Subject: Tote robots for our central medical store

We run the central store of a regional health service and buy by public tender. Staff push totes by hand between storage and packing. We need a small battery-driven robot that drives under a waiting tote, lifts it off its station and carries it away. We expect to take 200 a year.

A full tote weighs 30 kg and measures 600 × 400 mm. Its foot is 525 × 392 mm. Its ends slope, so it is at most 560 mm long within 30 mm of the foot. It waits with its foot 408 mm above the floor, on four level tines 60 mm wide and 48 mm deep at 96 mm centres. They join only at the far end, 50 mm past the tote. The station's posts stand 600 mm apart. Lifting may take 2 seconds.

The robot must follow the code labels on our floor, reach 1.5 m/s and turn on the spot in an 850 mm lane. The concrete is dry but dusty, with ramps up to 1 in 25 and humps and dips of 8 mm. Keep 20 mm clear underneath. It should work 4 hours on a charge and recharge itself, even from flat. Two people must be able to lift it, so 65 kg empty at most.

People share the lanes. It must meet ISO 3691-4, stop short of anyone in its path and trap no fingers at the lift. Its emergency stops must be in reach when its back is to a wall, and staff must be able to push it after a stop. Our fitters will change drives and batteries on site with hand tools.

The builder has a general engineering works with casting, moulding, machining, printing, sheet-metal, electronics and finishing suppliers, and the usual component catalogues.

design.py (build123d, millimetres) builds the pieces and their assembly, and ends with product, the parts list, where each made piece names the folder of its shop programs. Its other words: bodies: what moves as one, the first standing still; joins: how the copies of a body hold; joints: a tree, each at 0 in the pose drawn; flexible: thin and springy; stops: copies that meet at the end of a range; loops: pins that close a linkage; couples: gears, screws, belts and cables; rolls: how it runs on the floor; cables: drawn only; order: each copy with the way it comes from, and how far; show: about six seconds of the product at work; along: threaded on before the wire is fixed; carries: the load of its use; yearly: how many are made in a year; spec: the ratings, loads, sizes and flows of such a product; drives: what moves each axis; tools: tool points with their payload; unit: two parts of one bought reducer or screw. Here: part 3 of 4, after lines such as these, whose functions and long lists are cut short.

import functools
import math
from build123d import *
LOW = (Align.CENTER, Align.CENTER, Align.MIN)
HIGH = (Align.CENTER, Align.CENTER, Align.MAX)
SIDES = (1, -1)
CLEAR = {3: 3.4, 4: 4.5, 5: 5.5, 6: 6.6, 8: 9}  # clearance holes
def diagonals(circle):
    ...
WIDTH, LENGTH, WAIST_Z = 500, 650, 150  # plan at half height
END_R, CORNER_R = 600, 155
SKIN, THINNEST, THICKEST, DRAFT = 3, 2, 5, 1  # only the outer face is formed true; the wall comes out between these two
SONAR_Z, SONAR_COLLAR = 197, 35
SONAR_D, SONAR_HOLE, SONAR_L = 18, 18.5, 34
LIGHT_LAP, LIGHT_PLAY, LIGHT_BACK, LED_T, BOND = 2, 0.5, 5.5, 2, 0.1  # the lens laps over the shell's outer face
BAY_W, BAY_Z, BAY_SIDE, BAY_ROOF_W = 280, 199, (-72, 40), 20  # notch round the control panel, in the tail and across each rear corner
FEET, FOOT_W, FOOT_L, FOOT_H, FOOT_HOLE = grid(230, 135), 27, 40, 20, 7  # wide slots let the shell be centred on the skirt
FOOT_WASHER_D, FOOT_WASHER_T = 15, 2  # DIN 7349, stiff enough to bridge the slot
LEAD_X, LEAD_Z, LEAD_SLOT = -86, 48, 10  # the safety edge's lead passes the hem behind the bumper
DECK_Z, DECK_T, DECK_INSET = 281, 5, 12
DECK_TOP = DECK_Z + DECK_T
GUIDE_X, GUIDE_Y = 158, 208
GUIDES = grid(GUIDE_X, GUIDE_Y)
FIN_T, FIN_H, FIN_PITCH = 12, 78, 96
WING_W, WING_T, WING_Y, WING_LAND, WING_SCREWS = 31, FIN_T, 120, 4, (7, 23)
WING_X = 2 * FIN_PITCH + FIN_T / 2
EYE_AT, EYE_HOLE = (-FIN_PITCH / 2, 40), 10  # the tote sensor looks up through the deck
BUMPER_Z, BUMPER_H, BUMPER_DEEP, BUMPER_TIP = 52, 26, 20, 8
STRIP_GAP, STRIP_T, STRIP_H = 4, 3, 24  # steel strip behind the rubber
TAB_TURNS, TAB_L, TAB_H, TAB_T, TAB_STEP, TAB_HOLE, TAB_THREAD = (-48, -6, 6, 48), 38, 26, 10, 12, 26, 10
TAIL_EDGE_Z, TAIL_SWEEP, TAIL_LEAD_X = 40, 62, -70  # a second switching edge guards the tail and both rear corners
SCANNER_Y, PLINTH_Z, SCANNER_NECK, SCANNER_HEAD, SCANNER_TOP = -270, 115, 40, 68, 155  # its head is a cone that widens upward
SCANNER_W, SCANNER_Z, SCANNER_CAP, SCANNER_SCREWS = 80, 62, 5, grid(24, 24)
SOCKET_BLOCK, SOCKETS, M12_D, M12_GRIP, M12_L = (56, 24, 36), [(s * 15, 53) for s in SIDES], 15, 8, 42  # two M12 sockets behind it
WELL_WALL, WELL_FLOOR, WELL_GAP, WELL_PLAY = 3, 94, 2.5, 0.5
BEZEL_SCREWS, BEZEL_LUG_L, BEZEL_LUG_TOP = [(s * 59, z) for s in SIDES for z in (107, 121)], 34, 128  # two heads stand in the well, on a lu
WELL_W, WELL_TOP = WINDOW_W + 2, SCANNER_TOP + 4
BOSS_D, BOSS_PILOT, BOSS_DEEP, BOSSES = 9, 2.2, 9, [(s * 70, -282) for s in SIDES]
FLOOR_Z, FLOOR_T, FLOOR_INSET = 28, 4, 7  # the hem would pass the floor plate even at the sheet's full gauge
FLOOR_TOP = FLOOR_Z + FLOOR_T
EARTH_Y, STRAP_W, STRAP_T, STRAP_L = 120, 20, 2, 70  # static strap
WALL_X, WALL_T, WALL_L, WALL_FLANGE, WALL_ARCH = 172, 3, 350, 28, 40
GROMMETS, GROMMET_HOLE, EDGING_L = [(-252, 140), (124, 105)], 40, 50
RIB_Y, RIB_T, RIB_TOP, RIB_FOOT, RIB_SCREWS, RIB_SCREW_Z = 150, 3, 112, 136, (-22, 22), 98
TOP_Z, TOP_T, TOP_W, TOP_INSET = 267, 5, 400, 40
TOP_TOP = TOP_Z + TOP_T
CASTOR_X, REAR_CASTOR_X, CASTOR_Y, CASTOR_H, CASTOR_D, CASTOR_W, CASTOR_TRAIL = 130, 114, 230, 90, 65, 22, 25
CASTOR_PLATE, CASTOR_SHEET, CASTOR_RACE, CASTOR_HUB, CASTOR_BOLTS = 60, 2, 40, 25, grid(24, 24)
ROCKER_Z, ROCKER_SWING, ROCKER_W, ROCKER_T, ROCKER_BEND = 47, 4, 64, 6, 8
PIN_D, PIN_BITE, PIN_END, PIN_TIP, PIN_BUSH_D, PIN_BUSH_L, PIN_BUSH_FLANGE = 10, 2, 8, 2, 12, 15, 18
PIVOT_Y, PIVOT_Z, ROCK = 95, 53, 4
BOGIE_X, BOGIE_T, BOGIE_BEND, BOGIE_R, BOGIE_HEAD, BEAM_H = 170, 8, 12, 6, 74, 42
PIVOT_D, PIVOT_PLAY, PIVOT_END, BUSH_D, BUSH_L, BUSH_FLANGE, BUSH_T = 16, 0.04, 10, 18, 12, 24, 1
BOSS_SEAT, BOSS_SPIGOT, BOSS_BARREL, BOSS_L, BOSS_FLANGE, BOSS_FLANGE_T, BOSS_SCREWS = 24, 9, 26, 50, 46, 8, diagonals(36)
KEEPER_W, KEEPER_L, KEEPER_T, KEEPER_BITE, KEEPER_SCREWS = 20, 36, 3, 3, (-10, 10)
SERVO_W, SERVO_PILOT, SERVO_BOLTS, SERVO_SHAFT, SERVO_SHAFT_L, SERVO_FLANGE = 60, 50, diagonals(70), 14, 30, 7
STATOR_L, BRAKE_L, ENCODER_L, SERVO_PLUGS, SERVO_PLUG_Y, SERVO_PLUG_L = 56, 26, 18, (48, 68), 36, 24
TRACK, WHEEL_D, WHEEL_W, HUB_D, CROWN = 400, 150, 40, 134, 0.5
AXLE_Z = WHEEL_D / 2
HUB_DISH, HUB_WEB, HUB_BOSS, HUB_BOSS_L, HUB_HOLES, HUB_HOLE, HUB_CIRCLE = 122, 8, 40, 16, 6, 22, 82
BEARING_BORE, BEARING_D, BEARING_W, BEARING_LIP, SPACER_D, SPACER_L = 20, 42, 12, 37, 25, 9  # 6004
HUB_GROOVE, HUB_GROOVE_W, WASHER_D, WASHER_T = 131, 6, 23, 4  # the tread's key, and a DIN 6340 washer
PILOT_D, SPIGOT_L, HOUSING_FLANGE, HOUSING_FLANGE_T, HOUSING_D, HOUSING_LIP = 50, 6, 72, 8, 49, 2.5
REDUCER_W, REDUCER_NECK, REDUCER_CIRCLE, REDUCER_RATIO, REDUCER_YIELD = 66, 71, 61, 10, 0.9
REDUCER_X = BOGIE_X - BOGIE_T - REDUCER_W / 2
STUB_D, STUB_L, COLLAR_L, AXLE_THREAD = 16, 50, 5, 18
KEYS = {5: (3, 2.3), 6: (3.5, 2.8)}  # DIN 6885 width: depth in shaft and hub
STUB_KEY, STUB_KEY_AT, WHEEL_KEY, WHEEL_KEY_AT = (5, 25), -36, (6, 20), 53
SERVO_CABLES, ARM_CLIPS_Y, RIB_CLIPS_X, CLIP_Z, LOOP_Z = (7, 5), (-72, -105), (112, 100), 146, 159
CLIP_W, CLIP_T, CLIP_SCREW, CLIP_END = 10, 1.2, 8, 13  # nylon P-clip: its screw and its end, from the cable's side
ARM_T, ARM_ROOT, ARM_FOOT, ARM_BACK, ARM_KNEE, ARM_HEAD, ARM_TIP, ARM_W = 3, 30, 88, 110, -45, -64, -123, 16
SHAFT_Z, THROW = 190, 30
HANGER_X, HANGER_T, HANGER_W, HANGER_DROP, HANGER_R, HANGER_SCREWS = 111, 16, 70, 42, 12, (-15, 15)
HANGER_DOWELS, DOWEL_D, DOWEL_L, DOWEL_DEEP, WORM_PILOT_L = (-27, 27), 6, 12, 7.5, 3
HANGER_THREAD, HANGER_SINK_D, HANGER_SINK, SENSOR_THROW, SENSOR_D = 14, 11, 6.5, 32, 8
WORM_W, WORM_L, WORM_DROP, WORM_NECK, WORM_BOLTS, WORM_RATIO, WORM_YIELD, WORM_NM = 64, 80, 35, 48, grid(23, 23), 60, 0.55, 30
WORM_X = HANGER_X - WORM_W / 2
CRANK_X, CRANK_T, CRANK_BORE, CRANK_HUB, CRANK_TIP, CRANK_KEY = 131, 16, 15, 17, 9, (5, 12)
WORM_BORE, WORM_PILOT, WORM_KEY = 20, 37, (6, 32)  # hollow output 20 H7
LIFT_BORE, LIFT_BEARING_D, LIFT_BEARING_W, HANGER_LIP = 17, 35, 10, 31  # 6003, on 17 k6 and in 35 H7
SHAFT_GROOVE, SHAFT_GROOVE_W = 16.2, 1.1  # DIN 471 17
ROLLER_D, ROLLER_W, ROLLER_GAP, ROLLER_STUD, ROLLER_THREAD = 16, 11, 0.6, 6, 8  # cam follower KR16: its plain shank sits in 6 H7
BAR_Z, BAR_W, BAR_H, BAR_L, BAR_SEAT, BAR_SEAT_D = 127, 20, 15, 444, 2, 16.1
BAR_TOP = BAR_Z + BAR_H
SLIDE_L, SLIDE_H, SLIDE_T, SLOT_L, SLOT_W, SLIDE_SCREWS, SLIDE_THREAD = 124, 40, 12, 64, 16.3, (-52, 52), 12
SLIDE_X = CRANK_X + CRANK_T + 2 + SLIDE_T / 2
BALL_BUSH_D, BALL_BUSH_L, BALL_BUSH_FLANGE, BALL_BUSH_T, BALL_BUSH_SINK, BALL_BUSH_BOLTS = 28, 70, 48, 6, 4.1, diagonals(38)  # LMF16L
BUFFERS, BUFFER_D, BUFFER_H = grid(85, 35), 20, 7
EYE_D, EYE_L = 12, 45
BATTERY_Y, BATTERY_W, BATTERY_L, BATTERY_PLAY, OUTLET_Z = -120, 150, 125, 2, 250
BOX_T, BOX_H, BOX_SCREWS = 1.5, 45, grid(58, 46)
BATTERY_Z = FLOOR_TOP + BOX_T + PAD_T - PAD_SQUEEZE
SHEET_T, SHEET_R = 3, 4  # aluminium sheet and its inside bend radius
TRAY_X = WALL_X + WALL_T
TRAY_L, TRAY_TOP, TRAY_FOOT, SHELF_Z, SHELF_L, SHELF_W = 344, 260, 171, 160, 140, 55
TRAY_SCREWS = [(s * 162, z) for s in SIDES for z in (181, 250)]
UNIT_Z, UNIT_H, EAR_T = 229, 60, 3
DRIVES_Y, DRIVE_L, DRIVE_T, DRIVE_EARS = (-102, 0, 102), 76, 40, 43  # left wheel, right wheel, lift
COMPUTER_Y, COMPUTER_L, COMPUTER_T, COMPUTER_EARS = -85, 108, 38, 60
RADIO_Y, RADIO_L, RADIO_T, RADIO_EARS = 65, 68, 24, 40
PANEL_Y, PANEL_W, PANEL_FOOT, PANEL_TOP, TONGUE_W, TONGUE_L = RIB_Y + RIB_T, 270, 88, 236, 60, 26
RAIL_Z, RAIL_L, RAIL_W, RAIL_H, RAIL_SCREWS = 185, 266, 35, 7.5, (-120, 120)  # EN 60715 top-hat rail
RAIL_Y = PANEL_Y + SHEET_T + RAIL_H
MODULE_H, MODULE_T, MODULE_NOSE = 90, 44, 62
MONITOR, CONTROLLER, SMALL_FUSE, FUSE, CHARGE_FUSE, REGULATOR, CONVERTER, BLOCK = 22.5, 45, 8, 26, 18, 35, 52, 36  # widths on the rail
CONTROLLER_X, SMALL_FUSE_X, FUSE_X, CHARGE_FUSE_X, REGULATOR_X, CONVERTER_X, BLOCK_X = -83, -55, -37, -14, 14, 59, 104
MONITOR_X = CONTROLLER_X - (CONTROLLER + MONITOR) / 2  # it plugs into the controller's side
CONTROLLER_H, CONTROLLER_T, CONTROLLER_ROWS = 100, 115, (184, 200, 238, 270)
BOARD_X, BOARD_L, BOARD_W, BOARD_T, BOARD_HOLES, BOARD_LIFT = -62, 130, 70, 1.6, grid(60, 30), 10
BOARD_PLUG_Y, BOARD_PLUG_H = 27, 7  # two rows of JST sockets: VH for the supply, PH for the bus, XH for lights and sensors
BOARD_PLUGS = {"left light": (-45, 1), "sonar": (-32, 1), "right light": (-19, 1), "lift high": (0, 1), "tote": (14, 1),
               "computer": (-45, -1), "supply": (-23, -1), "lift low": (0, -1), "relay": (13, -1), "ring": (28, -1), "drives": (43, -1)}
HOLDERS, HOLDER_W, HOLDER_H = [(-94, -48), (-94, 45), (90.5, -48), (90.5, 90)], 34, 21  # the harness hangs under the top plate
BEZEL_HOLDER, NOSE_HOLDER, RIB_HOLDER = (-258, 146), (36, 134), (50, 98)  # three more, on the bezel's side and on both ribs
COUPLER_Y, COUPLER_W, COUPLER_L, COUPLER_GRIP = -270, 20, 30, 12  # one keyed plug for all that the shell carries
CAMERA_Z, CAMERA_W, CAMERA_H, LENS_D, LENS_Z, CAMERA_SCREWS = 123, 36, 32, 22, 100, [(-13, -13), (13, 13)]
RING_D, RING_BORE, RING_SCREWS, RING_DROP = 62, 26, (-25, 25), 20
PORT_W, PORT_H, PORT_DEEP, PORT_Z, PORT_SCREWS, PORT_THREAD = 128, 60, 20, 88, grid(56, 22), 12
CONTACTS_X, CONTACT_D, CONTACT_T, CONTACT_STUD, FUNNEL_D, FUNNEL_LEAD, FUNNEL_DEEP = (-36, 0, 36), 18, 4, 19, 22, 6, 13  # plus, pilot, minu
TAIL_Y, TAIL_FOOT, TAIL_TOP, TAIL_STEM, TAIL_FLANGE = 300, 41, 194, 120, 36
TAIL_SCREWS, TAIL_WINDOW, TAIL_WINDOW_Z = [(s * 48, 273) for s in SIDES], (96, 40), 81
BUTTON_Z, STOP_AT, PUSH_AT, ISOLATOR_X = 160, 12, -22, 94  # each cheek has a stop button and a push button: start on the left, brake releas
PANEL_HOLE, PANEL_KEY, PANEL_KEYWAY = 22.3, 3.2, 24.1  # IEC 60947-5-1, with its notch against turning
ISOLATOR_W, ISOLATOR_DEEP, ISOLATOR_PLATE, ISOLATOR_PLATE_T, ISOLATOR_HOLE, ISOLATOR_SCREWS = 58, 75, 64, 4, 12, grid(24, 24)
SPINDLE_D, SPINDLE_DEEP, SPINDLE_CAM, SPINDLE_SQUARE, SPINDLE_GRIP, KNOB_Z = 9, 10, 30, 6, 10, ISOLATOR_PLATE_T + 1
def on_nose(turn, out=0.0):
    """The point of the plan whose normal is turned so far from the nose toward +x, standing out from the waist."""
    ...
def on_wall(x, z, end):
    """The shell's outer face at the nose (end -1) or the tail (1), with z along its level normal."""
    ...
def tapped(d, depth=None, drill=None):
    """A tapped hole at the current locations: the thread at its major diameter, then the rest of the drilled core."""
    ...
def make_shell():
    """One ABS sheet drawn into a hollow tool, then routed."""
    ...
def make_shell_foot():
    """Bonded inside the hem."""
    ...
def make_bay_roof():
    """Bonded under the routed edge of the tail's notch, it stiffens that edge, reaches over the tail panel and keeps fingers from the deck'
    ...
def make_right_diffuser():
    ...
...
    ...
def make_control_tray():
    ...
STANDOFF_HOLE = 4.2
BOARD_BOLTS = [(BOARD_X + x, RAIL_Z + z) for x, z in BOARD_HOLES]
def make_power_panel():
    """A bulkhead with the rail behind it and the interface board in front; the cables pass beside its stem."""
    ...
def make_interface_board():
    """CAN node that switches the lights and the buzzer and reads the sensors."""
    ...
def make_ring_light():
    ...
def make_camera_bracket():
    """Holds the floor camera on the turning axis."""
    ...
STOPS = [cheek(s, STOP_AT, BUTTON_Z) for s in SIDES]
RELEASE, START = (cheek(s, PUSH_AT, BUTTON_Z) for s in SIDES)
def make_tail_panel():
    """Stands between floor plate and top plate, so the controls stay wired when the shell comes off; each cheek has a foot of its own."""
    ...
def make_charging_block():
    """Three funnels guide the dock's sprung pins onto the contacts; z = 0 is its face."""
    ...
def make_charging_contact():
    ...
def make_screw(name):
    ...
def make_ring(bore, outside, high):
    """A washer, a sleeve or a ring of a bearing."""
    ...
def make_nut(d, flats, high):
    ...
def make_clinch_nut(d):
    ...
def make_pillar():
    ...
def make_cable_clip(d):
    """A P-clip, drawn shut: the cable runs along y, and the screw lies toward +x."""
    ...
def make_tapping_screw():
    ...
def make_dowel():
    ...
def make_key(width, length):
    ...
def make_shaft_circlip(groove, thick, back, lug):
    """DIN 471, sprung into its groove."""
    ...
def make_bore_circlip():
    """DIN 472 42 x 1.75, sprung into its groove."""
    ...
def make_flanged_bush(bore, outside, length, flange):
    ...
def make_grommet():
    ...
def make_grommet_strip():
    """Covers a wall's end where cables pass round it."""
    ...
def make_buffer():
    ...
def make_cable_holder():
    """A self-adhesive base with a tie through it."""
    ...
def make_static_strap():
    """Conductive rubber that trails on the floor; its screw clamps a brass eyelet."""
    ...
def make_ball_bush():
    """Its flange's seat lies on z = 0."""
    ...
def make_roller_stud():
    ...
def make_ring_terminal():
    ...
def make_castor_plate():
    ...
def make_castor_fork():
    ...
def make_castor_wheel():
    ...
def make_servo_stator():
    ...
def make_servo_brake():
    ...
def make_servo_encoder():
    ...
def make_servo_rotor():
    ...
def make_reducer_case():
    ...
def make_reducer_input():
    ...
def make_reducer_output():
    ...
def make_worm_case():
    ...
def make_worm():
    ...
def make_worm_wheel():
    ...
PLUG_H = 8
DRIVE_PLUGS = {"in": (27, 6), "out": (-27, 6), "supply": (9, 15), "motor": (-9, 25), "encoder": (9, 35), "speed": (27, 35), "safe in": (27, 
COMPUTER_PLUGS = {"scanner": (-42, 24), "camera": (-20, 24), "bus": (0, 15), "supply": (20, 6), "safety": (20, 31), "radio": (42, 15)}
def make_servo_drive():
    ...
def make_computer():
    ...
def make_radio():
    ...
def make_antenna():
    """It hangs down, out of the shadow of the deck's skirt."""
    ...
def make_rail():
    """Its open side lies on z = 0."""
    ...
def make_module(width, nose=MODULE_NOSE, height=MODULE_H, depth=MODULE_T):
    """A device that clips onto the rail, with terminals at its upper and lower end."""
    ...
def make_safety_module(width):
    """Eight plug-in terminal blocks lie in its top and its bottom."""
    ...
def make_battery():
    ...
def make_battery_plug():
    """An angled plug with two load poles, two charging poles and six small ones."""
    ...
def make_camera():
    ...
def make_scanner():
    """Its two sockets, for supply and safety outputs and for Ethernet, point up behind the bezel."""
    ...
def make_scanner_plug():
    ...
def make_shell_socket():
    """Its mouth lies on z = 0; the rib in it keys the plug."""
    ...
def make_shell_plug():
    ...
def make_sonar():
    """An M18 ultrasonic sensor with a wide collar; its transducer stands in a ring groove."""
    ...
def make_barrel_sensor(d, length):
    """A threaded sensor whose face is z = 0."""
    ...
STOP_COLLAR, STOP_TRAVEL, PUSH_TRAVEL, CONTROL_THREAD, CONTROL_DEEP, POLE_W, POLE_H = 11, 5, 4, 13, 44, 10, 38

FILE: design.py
@functools.cache
def make_control_body(collar):
    with BuildPart() as body:
        Cylinder(14.75, collar, align=LOW)
        fillet(body.edges().group_by(Axis.Z)[-1], 1.2)
        Cylinder(11, CONTROL_THREAD, align=HIGH)
        Box(PANEL_KEY - 0.3, PANEL_KEYWAY - PANEL_HOLE / 2 - 0.3, SHEET_T - 0.5, align=(Align.CENTER, Align.MIN, Align.MAX))  # lug against turning
        with Locations((0, 0, -CONTROL_THREAD)):
            Cylinder(9, 2, align=HIGH)
        with Locations((0, 0, -CONTROL_THREAD - 2)):
            Cone(8.5, 9.5, 3, align=HIGH)  # the contact block snaps over this barb
        with Locations((0, 0, collar)):
            Hole(9.1, STOP_TRAVEL + 1)
    return body.part


@functools.cache
def make_contact_block(poles):
    with BuildPart() as block:
        with Locations((0, 0, -CONTROL_THREAD)):
            Box(29, 29, 6, align=HIGH)
            Cylinder(9.05, 2, align=HIGH, mode=Mode.SUBTRACT)
        with Locations((0, 0, -CONTROL_THREAD - 2)):
            Cylinder(9.7, 3.2, align=HIGH, mode=Mode.SUBTRACT)
        with Locations((0, 0, -CONTROL_DEEP)):
            Box(poles * POLE_W, POLE_H, CONTROL_DEEP - CONTROL_THREAD - 6, align=LOW)
    return block.part


def make_stop_head():
    with BuildPart() as head:
        with Locations((0, 0, STOP_COLLAR + STOP_TRAVEL + 1)):
            Cylinder(15, 14, align=LOW)
            fillet(head.edges().group_by(Axis.Z)[-1], 8)
            Cylinder(9, STOP_TRAVEL + 2, align=HIGH)
    return head.part


@functools.cache
def make_push_cap():
    """It springs back when it is let go."""
    with BuildPart() as cap:
        with Locations((0, 0, PUSH_TRAVEL)):
            Cylinder(9, STOP_TRAVEL + 2 - PUSH_TRAVEL, align=LOW)
        fillet(cap.edges().group_by(Axis.Z)[-1], 1)
    return cap.part


# A cam switch on four screws through its front plate: the panel's face is z = 0
def make_isolator_body():
    with BuildPart() as body:
        with BuildSketch(Plane.XY.offset(-SHEET_T)):
            RectangleRounded(ISOLATOR_W, ISOLATOR_W, 3)
        extrude(amount=-ISOLATOR_DEEP)
        with Locations((0, 0, -SHEET_T)):
            Hole(SPINDLE_D / 2 + 0.05, SPINDLE_DEEP)
            with Locations(*ISOLATOR_SCREWS):
                tapped(4, 12)
        with Locations((0, 0, -SPINDLE_DEEP)):
            Cylinder(SPINDLE_CAM / 2 + 0.5, 4.2, mode=Mode.SUBTRACT)
    return body.part


def make_isolator_spindle():
    with BuildPart() as spindle:
        with Locations((0, 0, -SPINDLE_DEEP)):
            Cylinder(SPINDLE_CAM / 2, 4)
            Cylinder(SPINDLE_D / 2, SPINDLE_DEEP + KNOB_Z, align=LOW)
        with Locations((0, 0, KNOB_Z)):
            Box(SPINDLE_SQUARE, SPINDLE_SQUARE, SPINDLE_GRIP, align=LOW)
    return spindle.part

def make_isolator_plate():
    with BuildPart() as plate:
        with BuildSketch():
            RectangleRounded(ISOLATOR_PLATE, ISOLATOR_PLATE, 4)
        extrude(amount=ISOLATOR_PLATE_T)
        Hole(ISOLATOR_HOLE / 2)
        with Locations(*ISOLATOR_SCREWS):
            Hole(CLEAR[4] / 2)
    return plate.part


def make_isolator_knob():
    with BuildPart() as knob:
        with BuildSketch(Plane.XY.offset(KNOB_Z)):
            SlotOverall(50, 11, rotation=90)
            Circle(14)
        extrude(amount=16)
        with Locations((0, 0, KNOB_Z)):
            Box(SPINDLE_SQUARE - 0.04, SPINDLE_SQUARE - 0.04, SPINDLE_GRIP + 1, align=LOW, mode=Mode.SUBTRACT)
    return knob.part


# ---- Places

UP, DOWN, RIGHT, LEFT, BACK, FRONT = [0, 0, 1], [0, 0, -1], [1, 0, 0], [-1, 0, 0], [0, 1, 0], [0, -1, 0]


def at(x, y, z, way=UP):
    """A place whose z points that way; on its side, its y points up."""
    return Plane((x, y, z), (1, 0, 0) if way[2] else Vector(UP).cross(Vector(way)), way).location


def outward(side, x, y=0, z=AXLE_Z):
    return at(side * x, y, z, [side, 0, 0])


def half_turn(side):
    return Rot(0, 0, 90 - 90 * side)


def upright(x, y, turn):
    return Pos(x, y, DECK_TOP) * Rot(0, 0, turn) * Rot(90, 0, 0)


def key_place(x, z, d, key):
    return Pos(x, 0, z + d / 2 - KEYS[key[0]][0])


def behind(r):
    """Where a nut of this radius meets the curved wall's inside."""
    return Pos(0, 0, -SKIN - r ** 2 / (2 * (END_R - SKIN))) * Rot(180, 0, 0)


FRONT_CASTORS = [Pos(s * CASTOR_X, -CASTOR_Y, CASTOR_H) for s in SIDES]
CASTORS = FRONT_CASTORS + [Pos(s * REAR_CASTOR_X, CASTOR_Y, CASTOR_H) for s in SIDES]
MODULES = [outward(s, BOGIE_X) for s in SIDES]
PIVOTS = [outward(s, BOGIE_X - BOGIE_T, PIVOT_Y, PIVOT_Z) for s in SIDES]
REDUCERS = [at(s * REDUCER_X, 0, AXLE_Z, RIGHT) for s in SIDES]
WORM_PLACE = at(WORM_X, 0, SHAFT_Z, LEFT)
SERVOS = [at(s * REDUCER_X, -REDUCER_NECK, AXLE_Z, BACK) for s in SIDES] + [at(WORM_X, WORM_NECK, SHAFT_Z - WORM_DROP, FRONT) * Rot(0, 0, 180)]
HANGERS = [outward(s, HANGER_X, 0, SHAFT_Z) for s in SIDES]
CRANKS = [outward(s, CRANK_X, 0, SHAFT_Z) for s in SIDES]
BEARINGS = [m * Pos(0, 0, z) for m in MODULES for z in (0, BEARING_W + SPACER_L)]
LIFT_BEARINGS = [outward(s, x, 0, SHAFT_Z) for s, x in SHOULDERS]
ROCKER_PLACE = Pos(0, -CASTOR_Y, ROCKER_Z)
ARM_X = REDUCER_X - REDUCER_W / 2 - ARM_T  # a cable arm's inner face
ARM_CLIPS = [[at(s * ARM_X, y, CLIP_Z, [-s, 0, 0]) * half_turn(s) for s in SIDES] for y in ARM_CLIPS_Y]
RIB_CLIPS = [[at(s * x, NOSE_RIB_Y, CLIP_Z, FRONT) * half_turn(s * way) for s in SIDES] for x, way in zip(RIB_CLIPS_X, SIDES)]
CLIPS = [on_arms + on_rib for on_arms, on_rib in zip(ARM_CLIPS, RIB_CLIPS)]
ISOLATOR_PLACE = at(ISOLATOR_X, TAIL_Y, BUTTON_Z, BACK)
END_SENSORS = [outward(-1, CRANK_X - 1, 0, SHAFT_Z + s * SENSOR_THROW) for s in SIDES]
UNIT_X = TRAY_X + SHEET_T
BOARD_PLACE = at(BOARD_X, PANEL_Y + SHEET_T - BOARD_LIFT, RAIL_Z, FRONT)
RING_Z = CAMERA_Z - SHEET_T - RING_DROP
CONTACTS = [at(x, TAIL_Y + PORT_DEEP - FUNNEL_DEEP, PORT_Z, FRONT) * Rot(0, 0, 180) for x in CONTACTS_X]
CONTACT_GRIP = PORT_DEEP - FUNNEL_DEEP
SONAR_PLACE = on_wall(0, SONAR_Z, -1).location * Rot(-DRAFT, 0, 0)
CONTROL_NUT = at(0, 0, -SHEET_T, DOWN)
COUPLER_PLACE = at(0, COUPLER_Y, TOP_Z - COUPLER_W / 2, RIGHT)
SCANNER_PLUGS = [Pos(x, SCANNER_Y + y, SCANNER_Z + SOCKET_BLOCK[2]) for x, y in SOCKETS]
SENSOR_L, THIN_NUT = 40, 3
FRAME_NUTS = [at(x, y, TOP_Z - WALL_T, DOWN) for x, y in WALL_BOLTS] + [at(s * WALL_X, y, z, [-s, 0, 0]) for s in SIDES for y, z in TRAY_SCREWS] + \
    [at(x, RIB_Y, RIB_SCREW_Z, FRONT) for x in RIB_SCREWS]
UNIT_BOLTS = [(s, y) for s, ys in ((1, DRIVE_BOLTS), (-1, CONTROL_BOLTS)) for y in ys]
HOLDER_PLACES = [Pos(x, y, TOP_Z) for x, y in HOLDERS] + [at(-WELL_W / 2 - WELL_WALL, *BEZEL_HOLDER, RIGHT)] + \
    [at(x, y, z, BACK) * Rot(0, 0, 90) for y, (x, z) in zip(RIBS_Y, (RIB_HOLDER, NOSE_HOLDER))]

# Screws by their use: the standard part, and the places of its copies.
# Those in metal, and the rollers' studs, go in with medium-strength thread locker
SCREWS = {
    "Castor screw": ("ISO7380 M6x10", [c * at(x, y, -CASTOR_SHEET, DOWN) for c in CASTORS for x, y in CASTOR_BOLTS]),
    "Boss screw": ("ISO4762 M5x16", [p * at(x, y, -BOSS_FLANGE_T, DOWN) for p in PIVOTS for x, y in BOSS_SCREWS]),
    "Keeper screw": ("ISO7380 M5x6", [outward(1, WALL_X + WALL_T + KEEPER_T, y, z) for y, z in KEEPER_BOLTS] + [at(x, CRADLE_Y - KEEPER_T, z, FRONT) for x, z in PIN_KEEPER_BOLTS]),
    "Arm screw": ("ISO7380 M5x12", [at(s * ARM_X, y, z, [-s, 0, 0]) for s in SIDES for y, z in ARM_SCREWS]),
    "Clip screw": ("ISO7380 M4x6", [clip * Pos(d / 2 + CLIP_SCREW, 0, 2 * CLIP_T) for d, clips in zip(SERVO_CABLES, CLIPS) for clip in clips]),
    "Earth screw": ("ISO7380 M4x6", [at(0, EARTH_Y, FLOOR_Z - STRAP_T, DOWN)]),
    "Housing screw": ("ISO4762 M5x25", [m * Pos(x, y, HOUSING_FLANGE_T) for m in MODULES for x, y in diagonals(REDUCER_CIRCLE)]),
    "Servo screw": ("ISO4762 M5x16", [s * at(x, y, -SERVO_FLANGE, DOWN) for s in SERVOS for x, y in SERVO_BOLTS]),
    "Wheel screw": ("ISO7380 M8x20", [outward(s, (TRACK + WHEEL_W) / 2 + HUB_BOSS_L + WASHER_T) for s in SIDES]),
    "Gearbox screw": ("ISO4762 M6x20", [HANGERS[0] * Pos(x, y, HANGER_T - HANGER_SINK) for x, y in WORM_BOLTS]),
    "Hanger screw": ("ISO7380 M6x16", [at(x, y, TOP_TOP) for x, y in HANGER_BOLTS]),
    "Set screw": ("ISO4026 M4x6", [at(s * (CRANK_X + CRANK_T / 2), 0, SHAFT_Z + CRANK_BORE / 2 - KEYS[5][0] + 5 + 6) for s in SIDES]),
    "Bush screw": ("ISO4762 M4x8", [at(x, y, TOP_TOP + BALL_BUSH_T - BALL_BUSH_SINK) for x, y in BUSH_BOLTS]),
    "Track screw": ("ISO4762 M6x25", [at(s * SLIDE_X, y, BAR_Z, DOWN) for s in SIDES for y in SLIDE_SCREWS]),
    "Shaft screw": ("ISO4762 M6x25", [at(x, y, BAR_Z, DOWN) for x, y in GUIDES]),
    "Top screw": ("ISO10642 M5x10", [at(x, y, TOP_TOP) for x, y in WALL_BOLTS]),
    "Tongue screw": ("ISO10642 M5x10", [at(x, y, TOP_TOP) for x, y in TONGUE_BOLTS]),
    "Panel screw": ("ISO7380 M5x8", [at(x, PANEL_Y + SHEET_T, RIB_SCREW_Z, BACK) for x in RIB_SCREWS]),
    "Rail screw": ("ISO7380 M4x6", [at(x, PANEL_Y + SHEET_T + 1, RAIL_Z, BACK) for x in RAIL_SCREWS]),
    "Board screw": ("ISO7380 M3x8", [BOARD_PLACE * Pos(x, y, BOARD_T) for x, y in BOARD_HOLES]),
    "Tray screw": ("ISO7380 M5x8", [outward(s, UNIT_X, y, z) for s in SIDES for y, z in TRAY_SCREWS]),
    "Unit screw": ("ISO7380 M4x8", [outward(s, UNIT_X + EAR_T, y, UNIT_Z) for s, y in UNIT_BOLTS]),
    "Box screw": ("ISO7380 M4x6", [at(x, y, FLOOR_TOP + BOX_T) for x, y in BOX_BOLTS]),
    "Retainer screw": ("ISO7380 M5x8", [at(x, y, TOP_TOP + SHEET_T) for x, y in RETAINER_BOLTS]),
    "Bracket screw": ("ISO7380 M4x8", [at(x, y, FLOOR_TOP + SHEET_T) for x, y in PERCH_BOLTS]),
    "Camera screw": ("ISO7380 M3x8", [at(x, y, CAMERA_Z - SHEET_T, DOWN) for x, y in CAMERA_SCREWS]),
    "Ring screw": ("ISO7380 M3x8", [at(x, 0, z, way) for z, way in ((CAMERA_Z, UP), (RING_Z - BOARD_T, DOWN)) for x in RING_SCREWS]),
    "Port screw": ("ISO7380 M5x12", [at(x, TAIL_Y - SHEET_T, PORT_Z + z, FRONT) for x, z in PORT_SCREWS]),
    "Isolator screw": ("ISO7380 M4x16", [ISOLATOR_PLACE * Pos(x, y, ISOLATOR_PLATE_T) for x, y in ISOLATOR_SCREWS]),
    "Tail screw": ("ISO7380 M5x12", [at(x, y, z, way) for z, way in ((FLOOR_Z, DOWN), (TOP_TOP, UP)) for x, y in TAIL_SCREWS]),
    "Cheek screw": ("ISO7380 M5x12", [at(x, y, FLOOR_Z, DOWN) for x, y in CHEEK_BOLTS]),
    "Scanner screw": ("ISO7380 M4x12", [at(x, y, FLOOR_Z, DOWN) for x, y in SCANNER_BOLTS]),
    "Bezel screw": ("ISO4762 M4x40", [at(x, WELL_BACK - BEZEL_LUG_L, z, FRONT) for x, z in BEZEL_SCREWS]),
    "Bumper screw": ("ISO7380 M5x12", [at(x, y, FLOOR_Z, DOWN) for x, y in TAB_SCREWS]),
    "Shell screw": ("ISO7380 M5x30", [at(x, y, FLOOR_TOP + FOOT_H + FOOT_WASHER_T) for x, y in FEET]),
    "Comb screw": ("ISO10642 M5x20", [at(x, y, DECK_Z, DOWN) for x, y in COMB_SCREWS]),
    "Deck screw": ("ISO7380 M6x16", [at(x, y, DECK_TOP) for x, y in GUIDES]),
}


def each(piece, places):
    return [place * piece for place in places]


def screws(use):
    return each(make_screw(SCREWS[use][0]), SCREWS[use][1])


if __name__ == "__main__":
    assembly = Compound(children=[
        Pos(0, 0, FLOOR_Z) * make_floor_plate(),  # Floor plate-1
        Pos(WALL_X, 0, 0) * make_right_wall(),  # Right wall-1
        Pos(-WALL_X, 0, 0) * make_left_wall(),  # Left wall-1
        at(0, RIB_Y + RIB_T, 0, FRONT) * make_cross_rib(),  # Cross rib-1
        at(0, NOSE_RIB_Y + RIB_T, 0, FRONT) * make_nose_rib(),  # Nose rib-1
        Location() * make_rocker_cradle(),  # Rocker cradle-1
        ROCKER_PLACE * make_rocker_hub(),  # Rocker hub-1
        *each(make_rocker_arm(), [ROCKER_PLACE * half_turn(s) for s in SIDES]),  # Rocker arm
        *each(make_flanged_bush(PIN_D, PIN_BUSH_D, PIN_BUSH_L, PIN_BUSH_FLANGE), [ROCKER_PLACE * at(0, s * ROCKER_W / 2, 0, [0, s, 0]) for s in SIDES]),  # Rocker bush
        at(0, CRADLE_Y - PIN_END + PIN_HALF, ROCKER_Z, FRONT) * make_rocker_pin(),  # Rocker pin-1
        *each(make_grommet(), [outward(s, WALL_X, y, z) for s in SIDES for y, z in GROMMETS]),  # Grommet
        *each(make_grommet_strip(), [Pos(s * (WALL_X + WALL_T / 2), WALL_L / 2, RIB_TOP) for s in SIDES]),  # Grommet strip
        *each(make_clinch_nut(5), FRAME_NUTS),  # Frame nut
        Pos(0, EARTH_Y, FLOOR_Z) * make_static_strap(),  # Static strap-1
        *each(make_castor_plate(), CASTORS),  # Castor plate
        *each(make_castor_fork(), CASTORS),  # Castor fork
        *each(make_castor_wheel(), CASTORS),  # Castor wheel
        Location() * make_right_bogie(),  # Right bogie-1
        Location() * make_left_bogie(),  # Left bogie-1
        *each(make_pivot_boss(), PIVOTS),  # Pivot boss
        *each(make_flanged_bush(PIVOT_D, BUSH_D, BUSH_L, BUSH_FLANGE), [p * end for p in PIVOTS for end in (Pos(0, 0, BOSS_SPIGOT), at(0, 0, -BOSS_L, DOWN))]),  # Pivot bush
        outward(1, 0, PIVOT_Y, PIVOT_Z) * make_pivot_shaft(),  # Pivot shaft-1
        outward(1, 0, PIVOT_Y, PIVOT_Z) * make_pivot_tube(),  # Pivot tube-1
        *each(make_shaft_keeper(), [outward(1, WALL_X + WALL_T, KEEPER_Y, PIVOT_Z), at(PIN_KEEPER_X, CRADLE_Y, ROCKER_Z, FRONT) * Rot(0, 0, 90)]),  # Shaft keeper
        *each(make_bearing_housing(), MODULES),  # Bearing housing
        *each(make_ring(BEARING_BORE, 27, BEARING_W), BEARINGS),  # Bearing inner ring
        *each(make_ring(27.2, BEARING_D, BEARING_W), BEARINGS),  # Bearing outer ring
        *each(make_bore_circlip(), [m * Pos(0, 0, -1.75) for m in MODULES]),  # Bore circlip
        *each(make_wheel_axle(), MODULES),  # Wheel axle
        *each(make_axle_spacer(), [b * Pos(0, 0, BEARING_W) for b in BEARINGS[:4]]),  # Axle spacer
        *each(make_outer_spacer(), [m * Pos(0, 0, BEARING_W) for m in MODULES]),  # Outer spacer
        *each(make_key(*STUB_KEY), [key_place(s * (BOGIE_X + STUB_KEY_AT), AXLE_Z, STUB_D, STUB_KEY) for s in SIDES]),  # Axle key
        *each(make_key(*WHEEL_KEY), [key_place(s * (BOGIE_X + WHEEL_KEY_AT), AXLE_Z, BEARING_BORE, WHEEL_KEY) for s in SIDES]),  # Wheel key
        *each(make_wheel_hub(), [outward(s, TRACK / 2) for s in SIDES]),  # Wheel hub
        *each(make_tread(), [outward(s, TRACK / 2) for s in SIDES]),  # Tread
        *each(make_ring(8.4, WASHER_D, WASHER_T), [outward(s, (TRACK + WHEEL_W) / 2 + HUB_BOSS_L) for s in SIDES]),  # Wheel washer
        *each(make_reducer_case(), REDUCERS),  # Reducer case
        *each(make_reducer_input(), REDUCERS),  # Reducer input
        *each(make_reducer_output(), REDUCERS),  # Reducer output
        *each(make_servo_stator(), SERVOS),  # Servo stator
        *each(make_servo_rotor(), SERVOS),  # Servo rotor
        *each(make_servo_brake(), SERVOS),  # Servo brake
        *each(make_servo_encoder(), SERVOS),  # Servo encoder
        *each(make_cable_arm(), [at(s * (ARM_X + ARM_T / 2) - ARM_T / 2, 0, 0, RIGHT) for s in SIDES]),  # Cable arm
        *each(make_cable_clip(SERVO_CABLES[0]), CLIPS[0]),  # Large clip
        *each(make_cable_clip(SERVO_CABLES[1]), CLIPS[1]),  # Small clip
        Pos(0, 0, TOP_TOP) * make_top_plate(),  # Top plate-1
        *each(make_bearing_hanger(), HANGERS),  # Bearing hanger
        *each(make_dowel(), [Pos(x, y, TOP_Z - DOWEL_DEEP) for x, y in HANGER_PINS]),  # Dowel
        WORM_PLACE * make_worm_case(),  # Worm case-1
        WORM_PLACE * make_worm(),  # Worm-1
        WORM_PLACE * make_worm_wheel(),  # Worm wheel-1
        outward(1, 0, 0, SHAFT_Z) * make_lift_shaft(),  # Lift shaft-1
        key_place(WORM_X, SHAFT_Z, WORM_BORE, WORM_KEY) * make_key(*WORM_KEY),  # Worm key-1
        *each(make_ring(LIFT_BORE, 22.8, LIFT_BEARING_W), LIFT_BEARINGS),  # Lift bearing inner ring
        *each(make_ring(23, LIFT_BEARING_D, LIFT_BEARING_W), LIFT_BEARINGS),  # Lift bearing outer ring
        *each(make_shaft_circlip(SHAFT_GROOVE, 1, 2.3, 3.8), [b * Pos(0, 0, LIFT_BEARING_W) for b in LIFT_BEARINGS]),  # Shaft circlip
        *each(make_key(*CRANK_KEY), [key_place(s * (CRANK_X + CRANK_T / 2), SHAFT_Z, CRANK_BORE, CRANK_KEY) for s in SIDES]),  # Crank key
        *each(make_crank(), CRANKS),  # Crank
        *each(make_roller_stud(), [c * Pos(0, -THROW, CRANK_T) for c in CRANKS]),  # Roller stud
        *each(make_ring(8.1, ROLLER_D, ROLLER_W), [c * Pos(0, -THROW, CRANK_T + ROLLER_GAP) for c in CRANKS]),  # Roller
        *each(make_roller_track(), [outward(s, SLIDE_X - SLIDE_T / 2, 0, BAR_TOP) for s in SIDES]),  # Roller track
        *each(make_carriage_bar(), [half_turn(s) * Pos(GUIDE_X, 0, BAR_TOP) for s in SIDES]),  # Carriage bar
        *each(make_guide_shaft(), [Pos(x, y, BAR_TOP - BAR_SEAT) for x, y in GUIDES]),  # Guide shaft
        *each(make_ball_bush(), [Pos(x, y, TOP_TOP) for x, y in GUIDES]),  # Ball bush
        *each(make_buffer(), [at(x, y, TOP_TOP, DOWN) for x, y in BUFFERS]),  # Buffer
        *each(make_cable_holder(), HOLDER_PLACES),  # Cable holder
        *each(make_barrel_sensor(SENSOR_D, SENSOR_L), END_SENSORS),  # End sensor
        *each(make_nut(SENSOR_D, 13, 4), [at(-HANGER_X, 0, SHAFT_Z + s * SENSOR_THROW, RIGHT) for s in SIDES]),  # End sensor nut
        Pos(*EYE_AT, DECK_Z - 3) * make_barrel_sensor(EYE_D, EYE_L),  # Tote sensor-1
        at(*EYE_AT, TOP_Z, DOWN) * make_nut(EYE_D, 18, 6),  # Tote sensor nut-1
        Pos(0, BATTERY_Y, FLOOR_TOP) * make_battery_box(),  # Battery box-1
        Pos(0, BATTERY_Y, FLOOR_TOP + BOX_T) * make_battery_pad(),  # Battery pad-1
        Pos(0, BATTERY_Y, BATTERY_Z) * make_battery(),  # Battery-1
        Pos(BATTERY_W / 2, BATTERY_Y, OUTLET_Z) * make_battery_plug(),  # Battery plug-1
        Pos(0, BATTERY_Y, TOP_TOP) * make_battery_retainer(),  # Battery retainer-1
        Pos(TRAY_X, 0, 0) * make_drive_tray(),  # Drive tray-1
        *each(make_servo_drive(), [outward(1, UNIT_X, y, UNIT_Z) for y in DRIVES_Y]),  # Servo drive
        half_turn(-1) * Pos(TRAY_X, 0, 0) * make_control_tray(),  # Control tray-1
        outward(-1, UNIT_X, COMPUTER_Y, UNIT_Z) * make_computer(),  # Computer-1
        outward(-1, UNIT_X, RADIO_Y, UNIT_Z) * make_radio(),  # Radio-1
        *each(make_antenna(), [outward(-1, UNIT_X + RADIO_T, RADIO_Y + s * 24, UNIT_Z - 20) for s in SIDES]),  # Antenna
        Pos(0, PANEL_Y, 0) * make_power_panel(),  # Power panel-1
        *each(make_clinch_nut(4), [at(s * TRAY_X, y, UNIT_Z, [-s, 0, 0]) for s, y in UNIT_BOLTS]),  # Tray nut
        *each(make_clinch_nut(4), [at(x, PANEL_Y, RAIL_Z, FRONT) for x in RAIL_SCREWS]),  # Rail nut
        *each(make_clinch_nut(5), [at(x, y, TOP_Z - SHEET_T, DOWN) for x, y in TONGUE_BOLTS]),  # Tongue nut
        at(0, RAIL_Y, RAIL_Z, BACK) * make_rail(),  # Rail-1
        at(CONVERTER_X, RAIL_Y, RAIL_Z, BACK) * make_module(CONVERTER, 52),  # Converter-1
        at(REGULATOR_X, RAIL_Y, RAIL_Z, BACK) * make_module(REGULATOR, 52),  # Regulator-1
        at(CONTROLLER_X, RAIL_Y, RAIL_Z, BACK) * make_safety_module(CONTROLLER),  # Safety controller-1
        at(MONITOR_X, RAIL_Y, RAIL_Z, BACK) * make_safety_module(MONITOR),  # Speed monitor-1
        at(FUSE_X, RAIL_Y, RAIL_Z, BACK) * make_module(FUSE),  # Fuse holder-1
        at(SMALL_FUSE_X, RAIL_Y, RAIL_Z, BACK) * make_module(SMALL_FUSE),  # Control fuse-1
        at(CHARGE_FUSE_X, RAIL_Y, RAIL_Z, BACK) * make_module(CHARGE_FUSE),  # Charge fuse-1
        at(BLOCK_X, RAIL_Y, RAIL_Z, BACK) * make_module(BLOCK, 48),  # Distribution block-1
        *each(make_ring(3, STANDOFF_HOLE, BOARD_LIFT), [at(x, PANEL_Y + SHEET_T, z, FRONT) for x, z in BOARD_BOLTS]),  # Board standoff
        BOARD_PLACE * make_interface_board(),  # Interface board-1
        Location() * make_camera_bracket(),  # Camera bracket-1
        Pos(0, 0, CAMERA_Z) * make_camera(),  # Floor camera-1
        *each(make_nut(3, 5.5, RING_DROP), [Pos(x, 0, RING_Z) for x in RING_SCREWS]),  # Ring standoff
        at(0, 0, RING_Z, DOWN) * make_ring_light(),  # Ring light-1
        Location() * make_tail_panel(),  # Tail panel-1
        *each(make_clinch_nut(5), [at(x, y, z, way) for z, way in ((FLOOR_TOP + SHEET_T, UP), (TOP_Z - SHEET_T, DOWN)) for x, y in TAIL_SCREWS]),  # Tail nut
        *each(make_clinch_nut(5), [at(x, y, FLOOR_TOP + SHEET_T) for x, y in CHEEK_BOLTS]),  # Cheek nut
        at(0, TAIL_Y + PORT_DEEP, PORT_Z, BACK) * make_charging_block(),  # Charging block-1
        *each(make_charging_contact(), CONTACTS),  # Charging contact
        *each(make_nut(6, 10, THIN_NUT), [c * Pos(0, 0, CONTACT_GRIP) for c in CONTACTS]),  # Stud nut
        *each(make_ring_terminal(), [c * Pos(0, 0, CONTACT_GRIP + THIN_NUT) for c in CONTACTS]),  # Ring terminal

        *each(make_nut(6, 10, 5.2), [c * Pos(0, 0, CONTACT_GRIP + THIN_NUT + 1) for c in CONTACTS]),  # Contact nut
        Location() * make_scanner_bezel(),  # Scanner bezel-1
        Pos(0, SCANNER_Y, SCANNER_Z) * make_scanner(),  # Scanner-1
        *each(make_pillar(), [Pos(x, y, FLOOR_TOP) for x, y in SCANNER_BOLTS]),  # Scanner pillar
        *each(make_pillar(), [at(x, WELL_BACK, z, BACK) for x, z in BEZEL_SCREWS]),  # Bezel pillar
        *each(make_scanner_plug(), SCANNER_PLUGS),  # Scanner plug
        Pos(0, 0, WELL_TOP) * make_bezel_roof(),  # Bezel roof-1
        *each(make_tapping_screw(), [Pos(x, y, WELL_TOP + WELL_WALL) for x, y in BOSSES]),  # Roof screw
        Location() * make_bumper_strip(),  # Bumper strip-1
        *each(make_bumper_tab(), map(tab_place, TAB_TURNS)),  # Bumper tab
        Pos(0, 0, BUMPER_Z) * make_safety_edge(),  # Safety edge-1
        half_turn(-1) * make_tail_strip(),  # Tail strip-1
        Pos(0, 0, TAIL_EDGE_Z) * half_turn(-1) * make_tail_edge(),  # Tail edge-1
        Location() * make_shell(),  # Shell-1
        *each(make_shell_foot(), [Pos(x, y, FLOOR_TOP) * half_turn(math.copysign(1, x)) for x, y in FEET]),  # Shell foot
        *each(make_ring(5.3, FOOT_WASHER_D, FOOT_WASHER_T), [Pos(x, y, FLOOR_TOP + FOOT_H) for x, y in FEET]),  # Shell washer
        Pos(0, 0, BAY_Z - SKIN) * make_bay_roof(),  # Bay roof-1
        COUPLER_PLACE * make_shell_socket(),  # Shell socket-1
        COUPLER_PLACE * make_shell_plug(),  # Shell plug-1
        Location() * make_right_diffuser(),  # Right diffuser-1
        Location() * make_left_diffuser(),  # Left diffuser-1
        Location() * make_right_led_strip(),  # Right LED strip-1
        Location() * make_left_led_strip(),  # Left LED strip-1
        SONAR_PLACE * make_sonar(),  # Sonar-1
        SONAR_PLACE * behind(12) * make_ring(SONAR_D, 24, 4),  # Sonar nut-1
        *each(make_control_body(STOP_COLLAR), STOPS),  # Stop button body
        *each(make_stop_head(), STOPS),  # Stop button head
        *each(make_ring(22, 29, 6), [stop * CONTROL_NUT for stop in STOPS]),  # Stop button nut
        *each(make_contact_block(3), STOPS),  # Stop button contacts
        START * make_control_body(STOP_TRAVEL + 1),  # Start button body-1
        START * make_push_cap(),  # Start button cap-1
        START * CONTROL_NUT * make_ring(22, 29, 6),  # Start button nut-1
        START * make_contact_block(1),  # Start button contacts-1
        RELEASE * make_control_body(STOP_TRAVEL + 1),  # Brake release body-1
        RELEASE * make_push_cap(),  # Brake release cap-1
        RELEASE * CONTROL_NUT * make_ring(22, 29, 6),  # Brake release nut-1
        RELEASE * make_contact_block(2),  # Brake release contacts-1
        ISOLATOR_PLACE * make_isolator_body(),  # Isolator body-1
        ISOLATOR_PLACE * make_isolator_spindle(),  # Isolator spindle-1
        ISOLATOR_PLACE * make_isolator_plate(),  # Isolator plate-1
        ISOLATOR_PLACE * make_isolator_knob(),  # Isolator knob-1
        Pos(0, 0, DECK_Z) * make_deck_plate(),  # Deck plate-1
        *each(make_deck_skirt(), map(half_turn, SIDES)),  # Deck skirt
        upright(-FIN_T / 2, 0, 90) * make_middle_fin(),  # Middle fin-1
        *each(make_inner_fin(), [upright(s * FIN_PITCH - FIN_T / 2, 0, 90) for s in SIDES]),  # Inner fin
        *each(make_outer_fin(), [upright(2 * s * FIN_PITCH - FIN_T / 2, 0, 90) for s in SIDES]),  # Outer fin
        *each(make_side_guide(), [upright(s * WING_X, t * WING_Y + s * WING_T / 2, 90 - 90 * s) for s in SIDES for t in SIDES]),  # Side guide
        *screws("Castor screw"),  # Castor screw
        *screws("Boss screw"),  # Boss screw
        *screws("Keeper screw"),  # Keeper screw
        *screws("Arm screw"),  # Arm screw
        *screws("Clip screw"),  # Clip screw
        *screws("Earth screw"),  # Earth screw
        *screws("Housing screw"),  # Housing screw
        *screws("Servo screw"),  # Servo screw
        *screws("Wheel screw"),  # Wheel screw
        *screws("Gearbox screw"),  # Gearbox screw
        *screws("Hanger screw"),  # Hanger screw
        *screws("Set screw"),  # Set screw
        *screws("Bush screw"),  # Bush screw
        *screws("Track screw"),  # Track screw
        *screws("Shaft screw"),  # Shaft screw
        *screws("Top screw"),  # Top screw
        *screws("Tongue screw"),  # Tongue screw
        *screws("Panel screw"),  # Panel screw
        *screws("Rail screw"),  # Rail screw
        *screws("Board screw"),  # Board screw
        *screws("Tray screw"),  # Tray screw
        *screws("Unit screw"),  # Unit screw
        *screws("Box screw"),  # Box screw
        *screws("Retainer screw"),  # Retainer screw
        *screws("Bracket screw"),  # Bracket screw
        *screws("Camera screw"),  # Camera screw
        *screws("Ring screw"),  # Ring screw
        *screws("Port screw"),  # Port screw
        *screws("Isolator screw"),  # Isolator screw
        *screws("Tail screw"),  # Tail screw
        *screws("Cheek screw"),  # Cheek screw
        *screws("Scanner screw"),  # Scanner screw
        *screws("Bezel screw"),  # Bezel screw
        *screws("Bumper screw"),  # Bumper screw
        *screws("Shell screw"),  # Shell screw
        *screws("Comb screw"),  # Comb screw
        *screws("Deck screw"),  # Deck screw
    ])


# ---- Harness

_ = None  # a coordinate that stays as it was
BEND = 3.3  # bend radius in diameters


def waypoint(on, point, way):
    return [on, [round(c, 2) for c in point], [round(c, 4) for c in way]]


def lead(d, finish, start, *steps, on="frame"):
    """A cable from its start through these corners, each of them rounded."""
    corners = [Vector(start)]
    for step in steps:
        corners.append(Vector(*[old if new is None else new for old, new in zip(corners[-1], step)]))
    ways = [(b - a).normalized() for a, b in zip(corners, corners[1:])]
    points = [(corners[0], ways[0])]
    for corner, u, v in zip(corners[1:], ways, ways[1:]):
        half, r = math.radians(u.get_angle(v)) / 2, BEND * d
        points += [(corner - u * r * math.tan(half), u), (corner + (v - u).normalized() * r * (1 / math.cos(half) - 1), (u + v).normalized()), (corner + v * r * math.tan(half), v)]
    points.append((corners[-1], ways[-1]))
    return {"d": d, "finish": finish, "through": [waypoint(on, p, way) for p, way in points]}


def unit_plug(side, y, plug):
    return side * (UNIT_X + plug[1]), y + plug[0], UNIT_Z - UNIT_H / 2 - PLUG_H


def drive_plug(n, name):
    return unit_plug(1, DRIVES_Y[n], DRIVE_PLUGS[name])


def computer_plug(name):
    return unit_plug(-1, COMPUTER_Y, COMPUTER_PLUGS[name])


def servo_plug(n, which, side):
    """The mouth toward +x or -x of a servo's power plug (0) or encoder plug (1)."""
    return tuple((SERVOS[n] * Pos(0, SERVO_PLUG_Y, -SERVO_PLUGS[which])).position + Vector(side * SERVO_PLUG_L / 2, 0, 0))


def board_plug(name):
    x, row = BOARD_PLUGS[name]
    return tuple((BOARD_PLACE * Pos(x, row * BOARD_PLUG_Y, BOARD_T + BOARD_PLUG_H)).position)


def control_plug(place, end, pole=0):
    """A terminal in the top (end 1) or the bottom (-1) of a button's contact block."""
    return tuple((place * Pos(pole * POLE_W, end * POLE_H / 2, PLUG_H - CONTROL_DEEP)).position)


def isolator_plug(side):
    return ISOLATOR_X + side * 13, TAIL_Y - 60, BUTTON_Z - ISOLATOR_W / 2


def controller_plug(x, row, end, middle=CONTROLLER_X):
    """A terminal in the top (end 1) or the bottom (-1) of the safety controller or its speed monitor."""
    return middle + x, CONTROLLER_ROWS[row], RAIL_Z + end * CONTROLLER_H / 2


def light_plug(side, off=0):
    """At the foot of the light's leg, under the deck's skirt."""
    return (*on_nose(side * 10, -LIGHT_BACK - LED_T - off), WAIST_Z)


def down_to(plug):
    """The last two legs to a plug that points up or down: level, then plumb."""
    return (*plug[:2], _), plug


def into(plug):
    """The last two legs to a plug: along y, then straight in."""
    return (_, plug[1], _), plug


PLUS, MINUS, MOTOR, FEEDBACK, SIGNAL, SAFETY, NETWORK, BUS = (f"{colour} rubber" for colour in ("red", "black", "orange", "green", "grey", "yellow", "blue", "purple"))
OVER, UNDER = RAIL_Z + MODULE_H / 2, RAIL_Z - MODULE_H / 2  # the terminals of the devices on the rail
TIERS = (168, 176, 186, 196)  # their rows
TOP_LANE, SIGNAL_LANE, HIGH_LANE, LINK_LANE = OUTLET_Z + 12, OUTLET_Z + 6, OUTLET_Z, OVER + 11
LOOP_LANE, BOARD_LANE, POWER_LANE, LOW_LANE, FLOOR_LANE = 127, 119, 114, 112, 50
CHAIN_LANE, SHELF_LANE, DROP_Y, TAIL_LANE = 174, SHELF_Z + 7, 114, TAIL_Y - 14
(NOSE_GROMMET_Y, NOSE_GROMMET_Z), (GROMMET_Y, GROMMET_Z) = GROMMETS
POLES = [(BATTERY_W / 2 + 5 + 7 * n, BATTERY_Y + 25, OUTLET_Z) for n in range(4)]
LUGS = [tuple((c * Pos(0, 20, CONTACT_GRIP + THIN_NUT + 3.5)).position) for c in CONTACTS]
TAILS = [tuple((s * Pos(0, 0, -SENSOR_L)).position) for s in END_SENSORS]
SCANNER_TAILS = [tuple((p * Pos(0, 0, M12_L)).position) for p in SCANNER_PLUGS]
SOCKET_TAILS, PLUG_TAILS = ([tuple((COUPLER_PLACE * Pos(u, 0, z)).position) for u in (-6, 0, 6)] for z in (-COUPLER_L, COUPLER_L - COUPLER_GRIP))
SERVO_LEADS = list(enumerate(zip(("motor", "encoder"), SERVO_CABLES, (MOTOR, FEEDBACK))))


def wheel_lead(servo, n):
    """A wheel servo's cable, of a kind made for constant flexing: from its plug to the bogie's clip, in a loop of nine diameters' radius to the nose rib's clip,
    and on through the grommet in the right wall's nose to its drive."""
    (name, d, finish), side = SERVO_LEADS[n][1], SIDES[servo]
    rise, fall = ((clips[n][servo] * Pos(0, 0, d / 2 + CLIP_T)).position + Vector(0, 0, LOOP_Z - CLIP_Z) for clips in (ARM_CLIPS, RIB_CLIPS))
    under, plug = CLIP_Z - CLIP_W / 2 - BEND * d, drive_plug(1 - servo, name)
    on_bogie = lead(d, finish, servo_plug(servo, n, -side), (rise.X, _, _), (_, rise.Y, under + 2), tuple(rise), on=("right bogie", "left bogie")[servo])
    lane = NOSE_RIB_Y - 7, NOSE_HOLDER[1] - 2 + 7 * n  # the left pair runs along the nose rib, over the bezel's pillars
    across = [(_, _, 80 + 21 * n), (-60 - 2 * n, *lane), (62 - 10 * n, *lane)] if side < 0 else [(_, _, under), (120 - 10 * n, NOSE_RIB_Y - 40, _)]
    on_frame = lead(d, finish, fall, *across, (146 - 12 * n, NOSE_GROMMET_Y + 4 - 9 * n, NOSE_GROMMET_Z - 6 * side), (plug[0], _, _), (_, -120 + 40 * side, SHELF_LANE), *into(plug))
    crown = waypoint("frame", (rise + fall) / 2 + Vector(0, 0, (fall - rise).length / 2), (fall - rise).normalized())
    return {**on_frame, "through": [*on_bogie["through"], crown, *on_frame["through"]]}


CABLES = [
    # Battery, fuse, isolator and distribution block, 6 mm2
    lead(5, PLUS, POLES[0], (_, TIERS[1], _), (FUSE_X, _, _), (_, _, OVER)),
    lead(5, MINUS, POLES[3], (_, TIERS[1], _), (_, _, OVER)),
    *[lead(5, PLUS, isolator_plug(s), (_, _, POWER_LANE), *down_to((x, TIERS[3], UNDER))) for s, x in ((-1, FUSE_X), (1, BLOCK_X - 14))],
    # Charging contacts: plus through its fuse, minus, and the pilot through the third contact of each stop button
    lead(5, PLUS, LUGS[0], (_, _, FLOOR_LANE), *down_to((CHARGE_FUSE_X, TIERS[3], UNDER))),
    lead(5, PLUS, POLES[1], (_, TIERS[2], _), (CHARGE_FUSE_X, _, _), (_, _, OVER)),
    lead(5, MINUS, POLES[2], (_, 246, _), (18, _, _), (_, _, FLOOR_LANE), *down_to(LUGS[2])),
    lead(3, SIGNAL, LUGS[1], (_, _, FLOOR_LANE), (-18, TAIL_LANE - 5, _), (_, _, LOOP_LANE), (-110, _, _), *down_to(control_plug(STOPS[1], -1, -1))),
    lead(3, SIGNAL, control_plug(STOPS[1], 1, -1), (_, _, 190), (-132, TAIL_LANE, _), (_, _, LOOP_LANE), (120, _, _), *down_to(control_plug(STOPS[0], -1, -1))),
    lead(3, SIGNAL, (*POLES[3][:2], SIGNAL_LANE), (_, 236, _), *down_to(control_plug(STOPS[0], 1, -1))),
    # Supply of the three drives, 2 x 2.5 mm2, round the end of the right wall
    *[lead(6, MINUS, (BLOCK_X + 14 - 7 * n, 181 + 7 * n, UNDER), (_, _, LOW_LANE), (drive_plug(n, "supply")[0], _, _), (_, _, SHELF_LANE - 14 + 8 * n), *way, *down_to(drive_plug(n, "supply")))
      for n, way in enumerate(([(_, 112, _), (UNIT_X + 7, 82, SHELF_LANE), (_, -30, _)], [(_, 120, _), (_, 100, SHELF_LANE)], []))],
    # Wheel servos
    *[wheel_lead(servo, n) for servo in range(2) for n in range(2)],
    # Lift servo
    *[lead(d, finish, drive_plug(2, name), (_, _, 170), (_, GROMMET_Y - 8 + 16 * n, GROMMET_Z), (150, _, _), (105, *servo_plug(2, n, 1)[1:]), servo_plug(2, n, 1))
      for n, (name, d, finish) in SERVO_LEADS],
    # Control supply: through its fuse to the regulator and the converter
    lead(3, PLUS, (BLOCK_X - 10, TIERS[0], OVER), (_, _, LINK_LANE), (SMALL_FUSE_X, _, _), (_, _, OVER)),
    *[lead(3, PLUS, (a, TIERS[1], UNDER), (_, _, LOOP_LANE), (b, _, _), (_, _, UNDER)) for a, b in ((SMALL_FUSE_X, REGULATOR_X - 9), (REGULATOR_X + 9, CONVERTER_X - 13))],
    *[lead(3, MINUS, (a, TIERS[3], OVER), (_, _, LINK_LANE), (b, _, _), (_, _, OVER)) for a, b in ((BLOCK_X + 10, CONVERTER_X + 13), (CONVERTER_X - 13, REGULATOR_X + 9))],
    lead(4, MINUS, controller_plug(15, 1, 1), (_, _, HIGH_LANE), (REGULATOR_X - 9, _, _), (_, _, OVER)),
    lead(5, MINUS, (CONVERTER_X + 13, TIERS[2], UNDER), (_, _, LOW_LANE), (computer_plug("supply")[0], _, _), (_, _, SHELF_LANE), *into(computer_plug("supply"))),
    # Stop circuit: buttons, both edges and the scanner to the safety controller, and its outputs from drive to drive
    lead(4, SAFETY, control_plug(STOPS[0], 1, 1), (_, _, TOP_LANE), (130, CONTROLLER_ROWS[3] - 10, _), (-20, _, _), *down_to(controller_plug(15, 2, 1))),
    lead(4, SAFETY, control_plug(STOPS[1], 1), (_, _, HIGH_LANE), *down_to(controller_plug(-9, 2, 1))),
    lead(3, SIGNAL, control_plug(START, 1), (_, _, HIGH_LANE), *down_to(controller_plug(-9, 3, 1))),
    lead(4, SAFETY, (*on_bumper(lead_turn(LEAD_X), STRIP_T), LEAD_Z), (LEAD_X, -288, _), (_, _, WELL_FLOOR), (_, BEZEL_HOLDER[0] - 10, 130), (_, _, 165), (_, -212, 215),
         (_, _, SIGNAL_LANE + 2), *into(controller_plug(-3, 1, 1))),
    lead(4, SAFETY, (TAIL_LEAD_X, -on_bumper(lead_turn(TAIL_LEAD_X), STRIP_T)[1], TAIL_EDGE_Z), (_, 320, _), (_, 306, FLOOR_TOP + 4), (_, 280, _), (_, _, 90),
         (_, CONTROLLER_ROWS[3], BOARD_LANE), controller_plug(TAIL_LEAD_X - CONTROLLER_X, 3, -1)),
    lead(6, SAFETY, SCANNER_TAILS[0], (_, _, SIGNAL_LANE + 2), (-98, -222, _), *into(controller_plug(-15, 0, 1))),
    lead(5, SAFETY, controller_plug(9, 0, 1), (_, _, TOP_LANE), (drive_plug(2, "safe in")[0] - 2, _, _), (_, _, CHAIN_LANE), *into((_, *drive_plug(2, "safe in")[1:]))),
    *[lead(5, SAFETY, drive_plug(n + 1, "safe out"), (_, _, CHAIN_LANE), *into(drive_plug(n, "safe in"))) for n in range(2)],
    lead(4, SAFETY, drive_plug(0, "safe out"), (_, _, CHAIN_LANE + 3), (_, -189, _), (_, _, TOP_LANE), (-92, _, _), *into(controller_plug(-9, 1, 1))),
    # Speed and direction: each wheel drive passes its encoder's sine and cosine on to the speed monitor, through the rear grommet and along the rib
    *[lead(5, FEEDBACK, drive_plug(n, "speed"), *way, (_, GROMMET_Y + 4 - 8 * n, GROMMET_Z - 10), (150, _, _), (110, RIB_Y - 6 - 6 * n, _), (-30, _, _),
           (MONITOR_X + 4 - 8 * n, _, BOARD_LANE - 1), *into(controller_plug(4 - 8 * n, 0, -1, MONITOR_X)))
      for n, way in enumerate(([(_, _, CHAIN_LANE), (UNIT_X + 43, -35, _), (_, 45, _), (UNIT_X + 35, 98, _)], [(_, _, SHELF_LANE), (_, 90, _)]))],
    # Brake release: the battery's reserve output through the button to the drives, and the button's second contact to the safety controller
    lead(3, PLUS, (*POLES[1][:2], SIGNAL_LANE), (_, 244, _), *down_to(control_plug(RELEASE, 1, -0.5))),
    lead(3, PLUS, control_plug(RELEASE, -1, -0.5), (_, _, LOOP_LANE), (130, 224, _), (_, _, TOP_LANE), (_, 190, _), (drive_plug(2, "safe in")[0] + 3, _, _), (_, _, CHAIN_LANE),
         *into((_, *drive_plug(2, "safe in")[1:]))),
    lead(3, SAFETY, control_plug(RELEASE, -1, 0.5), (_, _, LOOP_LANE - 3), (0, _, _), *down_to(controller_plug(15, 2, -1))),
    # Interface board: supply, the safety controller's state, the shell's socket and the sensors
    lead(4, MINUS, board_plug("supply"), (_, DROP_Y, _), (_, _, BOARD_LANE), (_, PANEL_Y + 5, _), (_, TIERS[1], LOW_LANE - 2), (CONVERTER_X, _, _), (_, _, UNDER)),
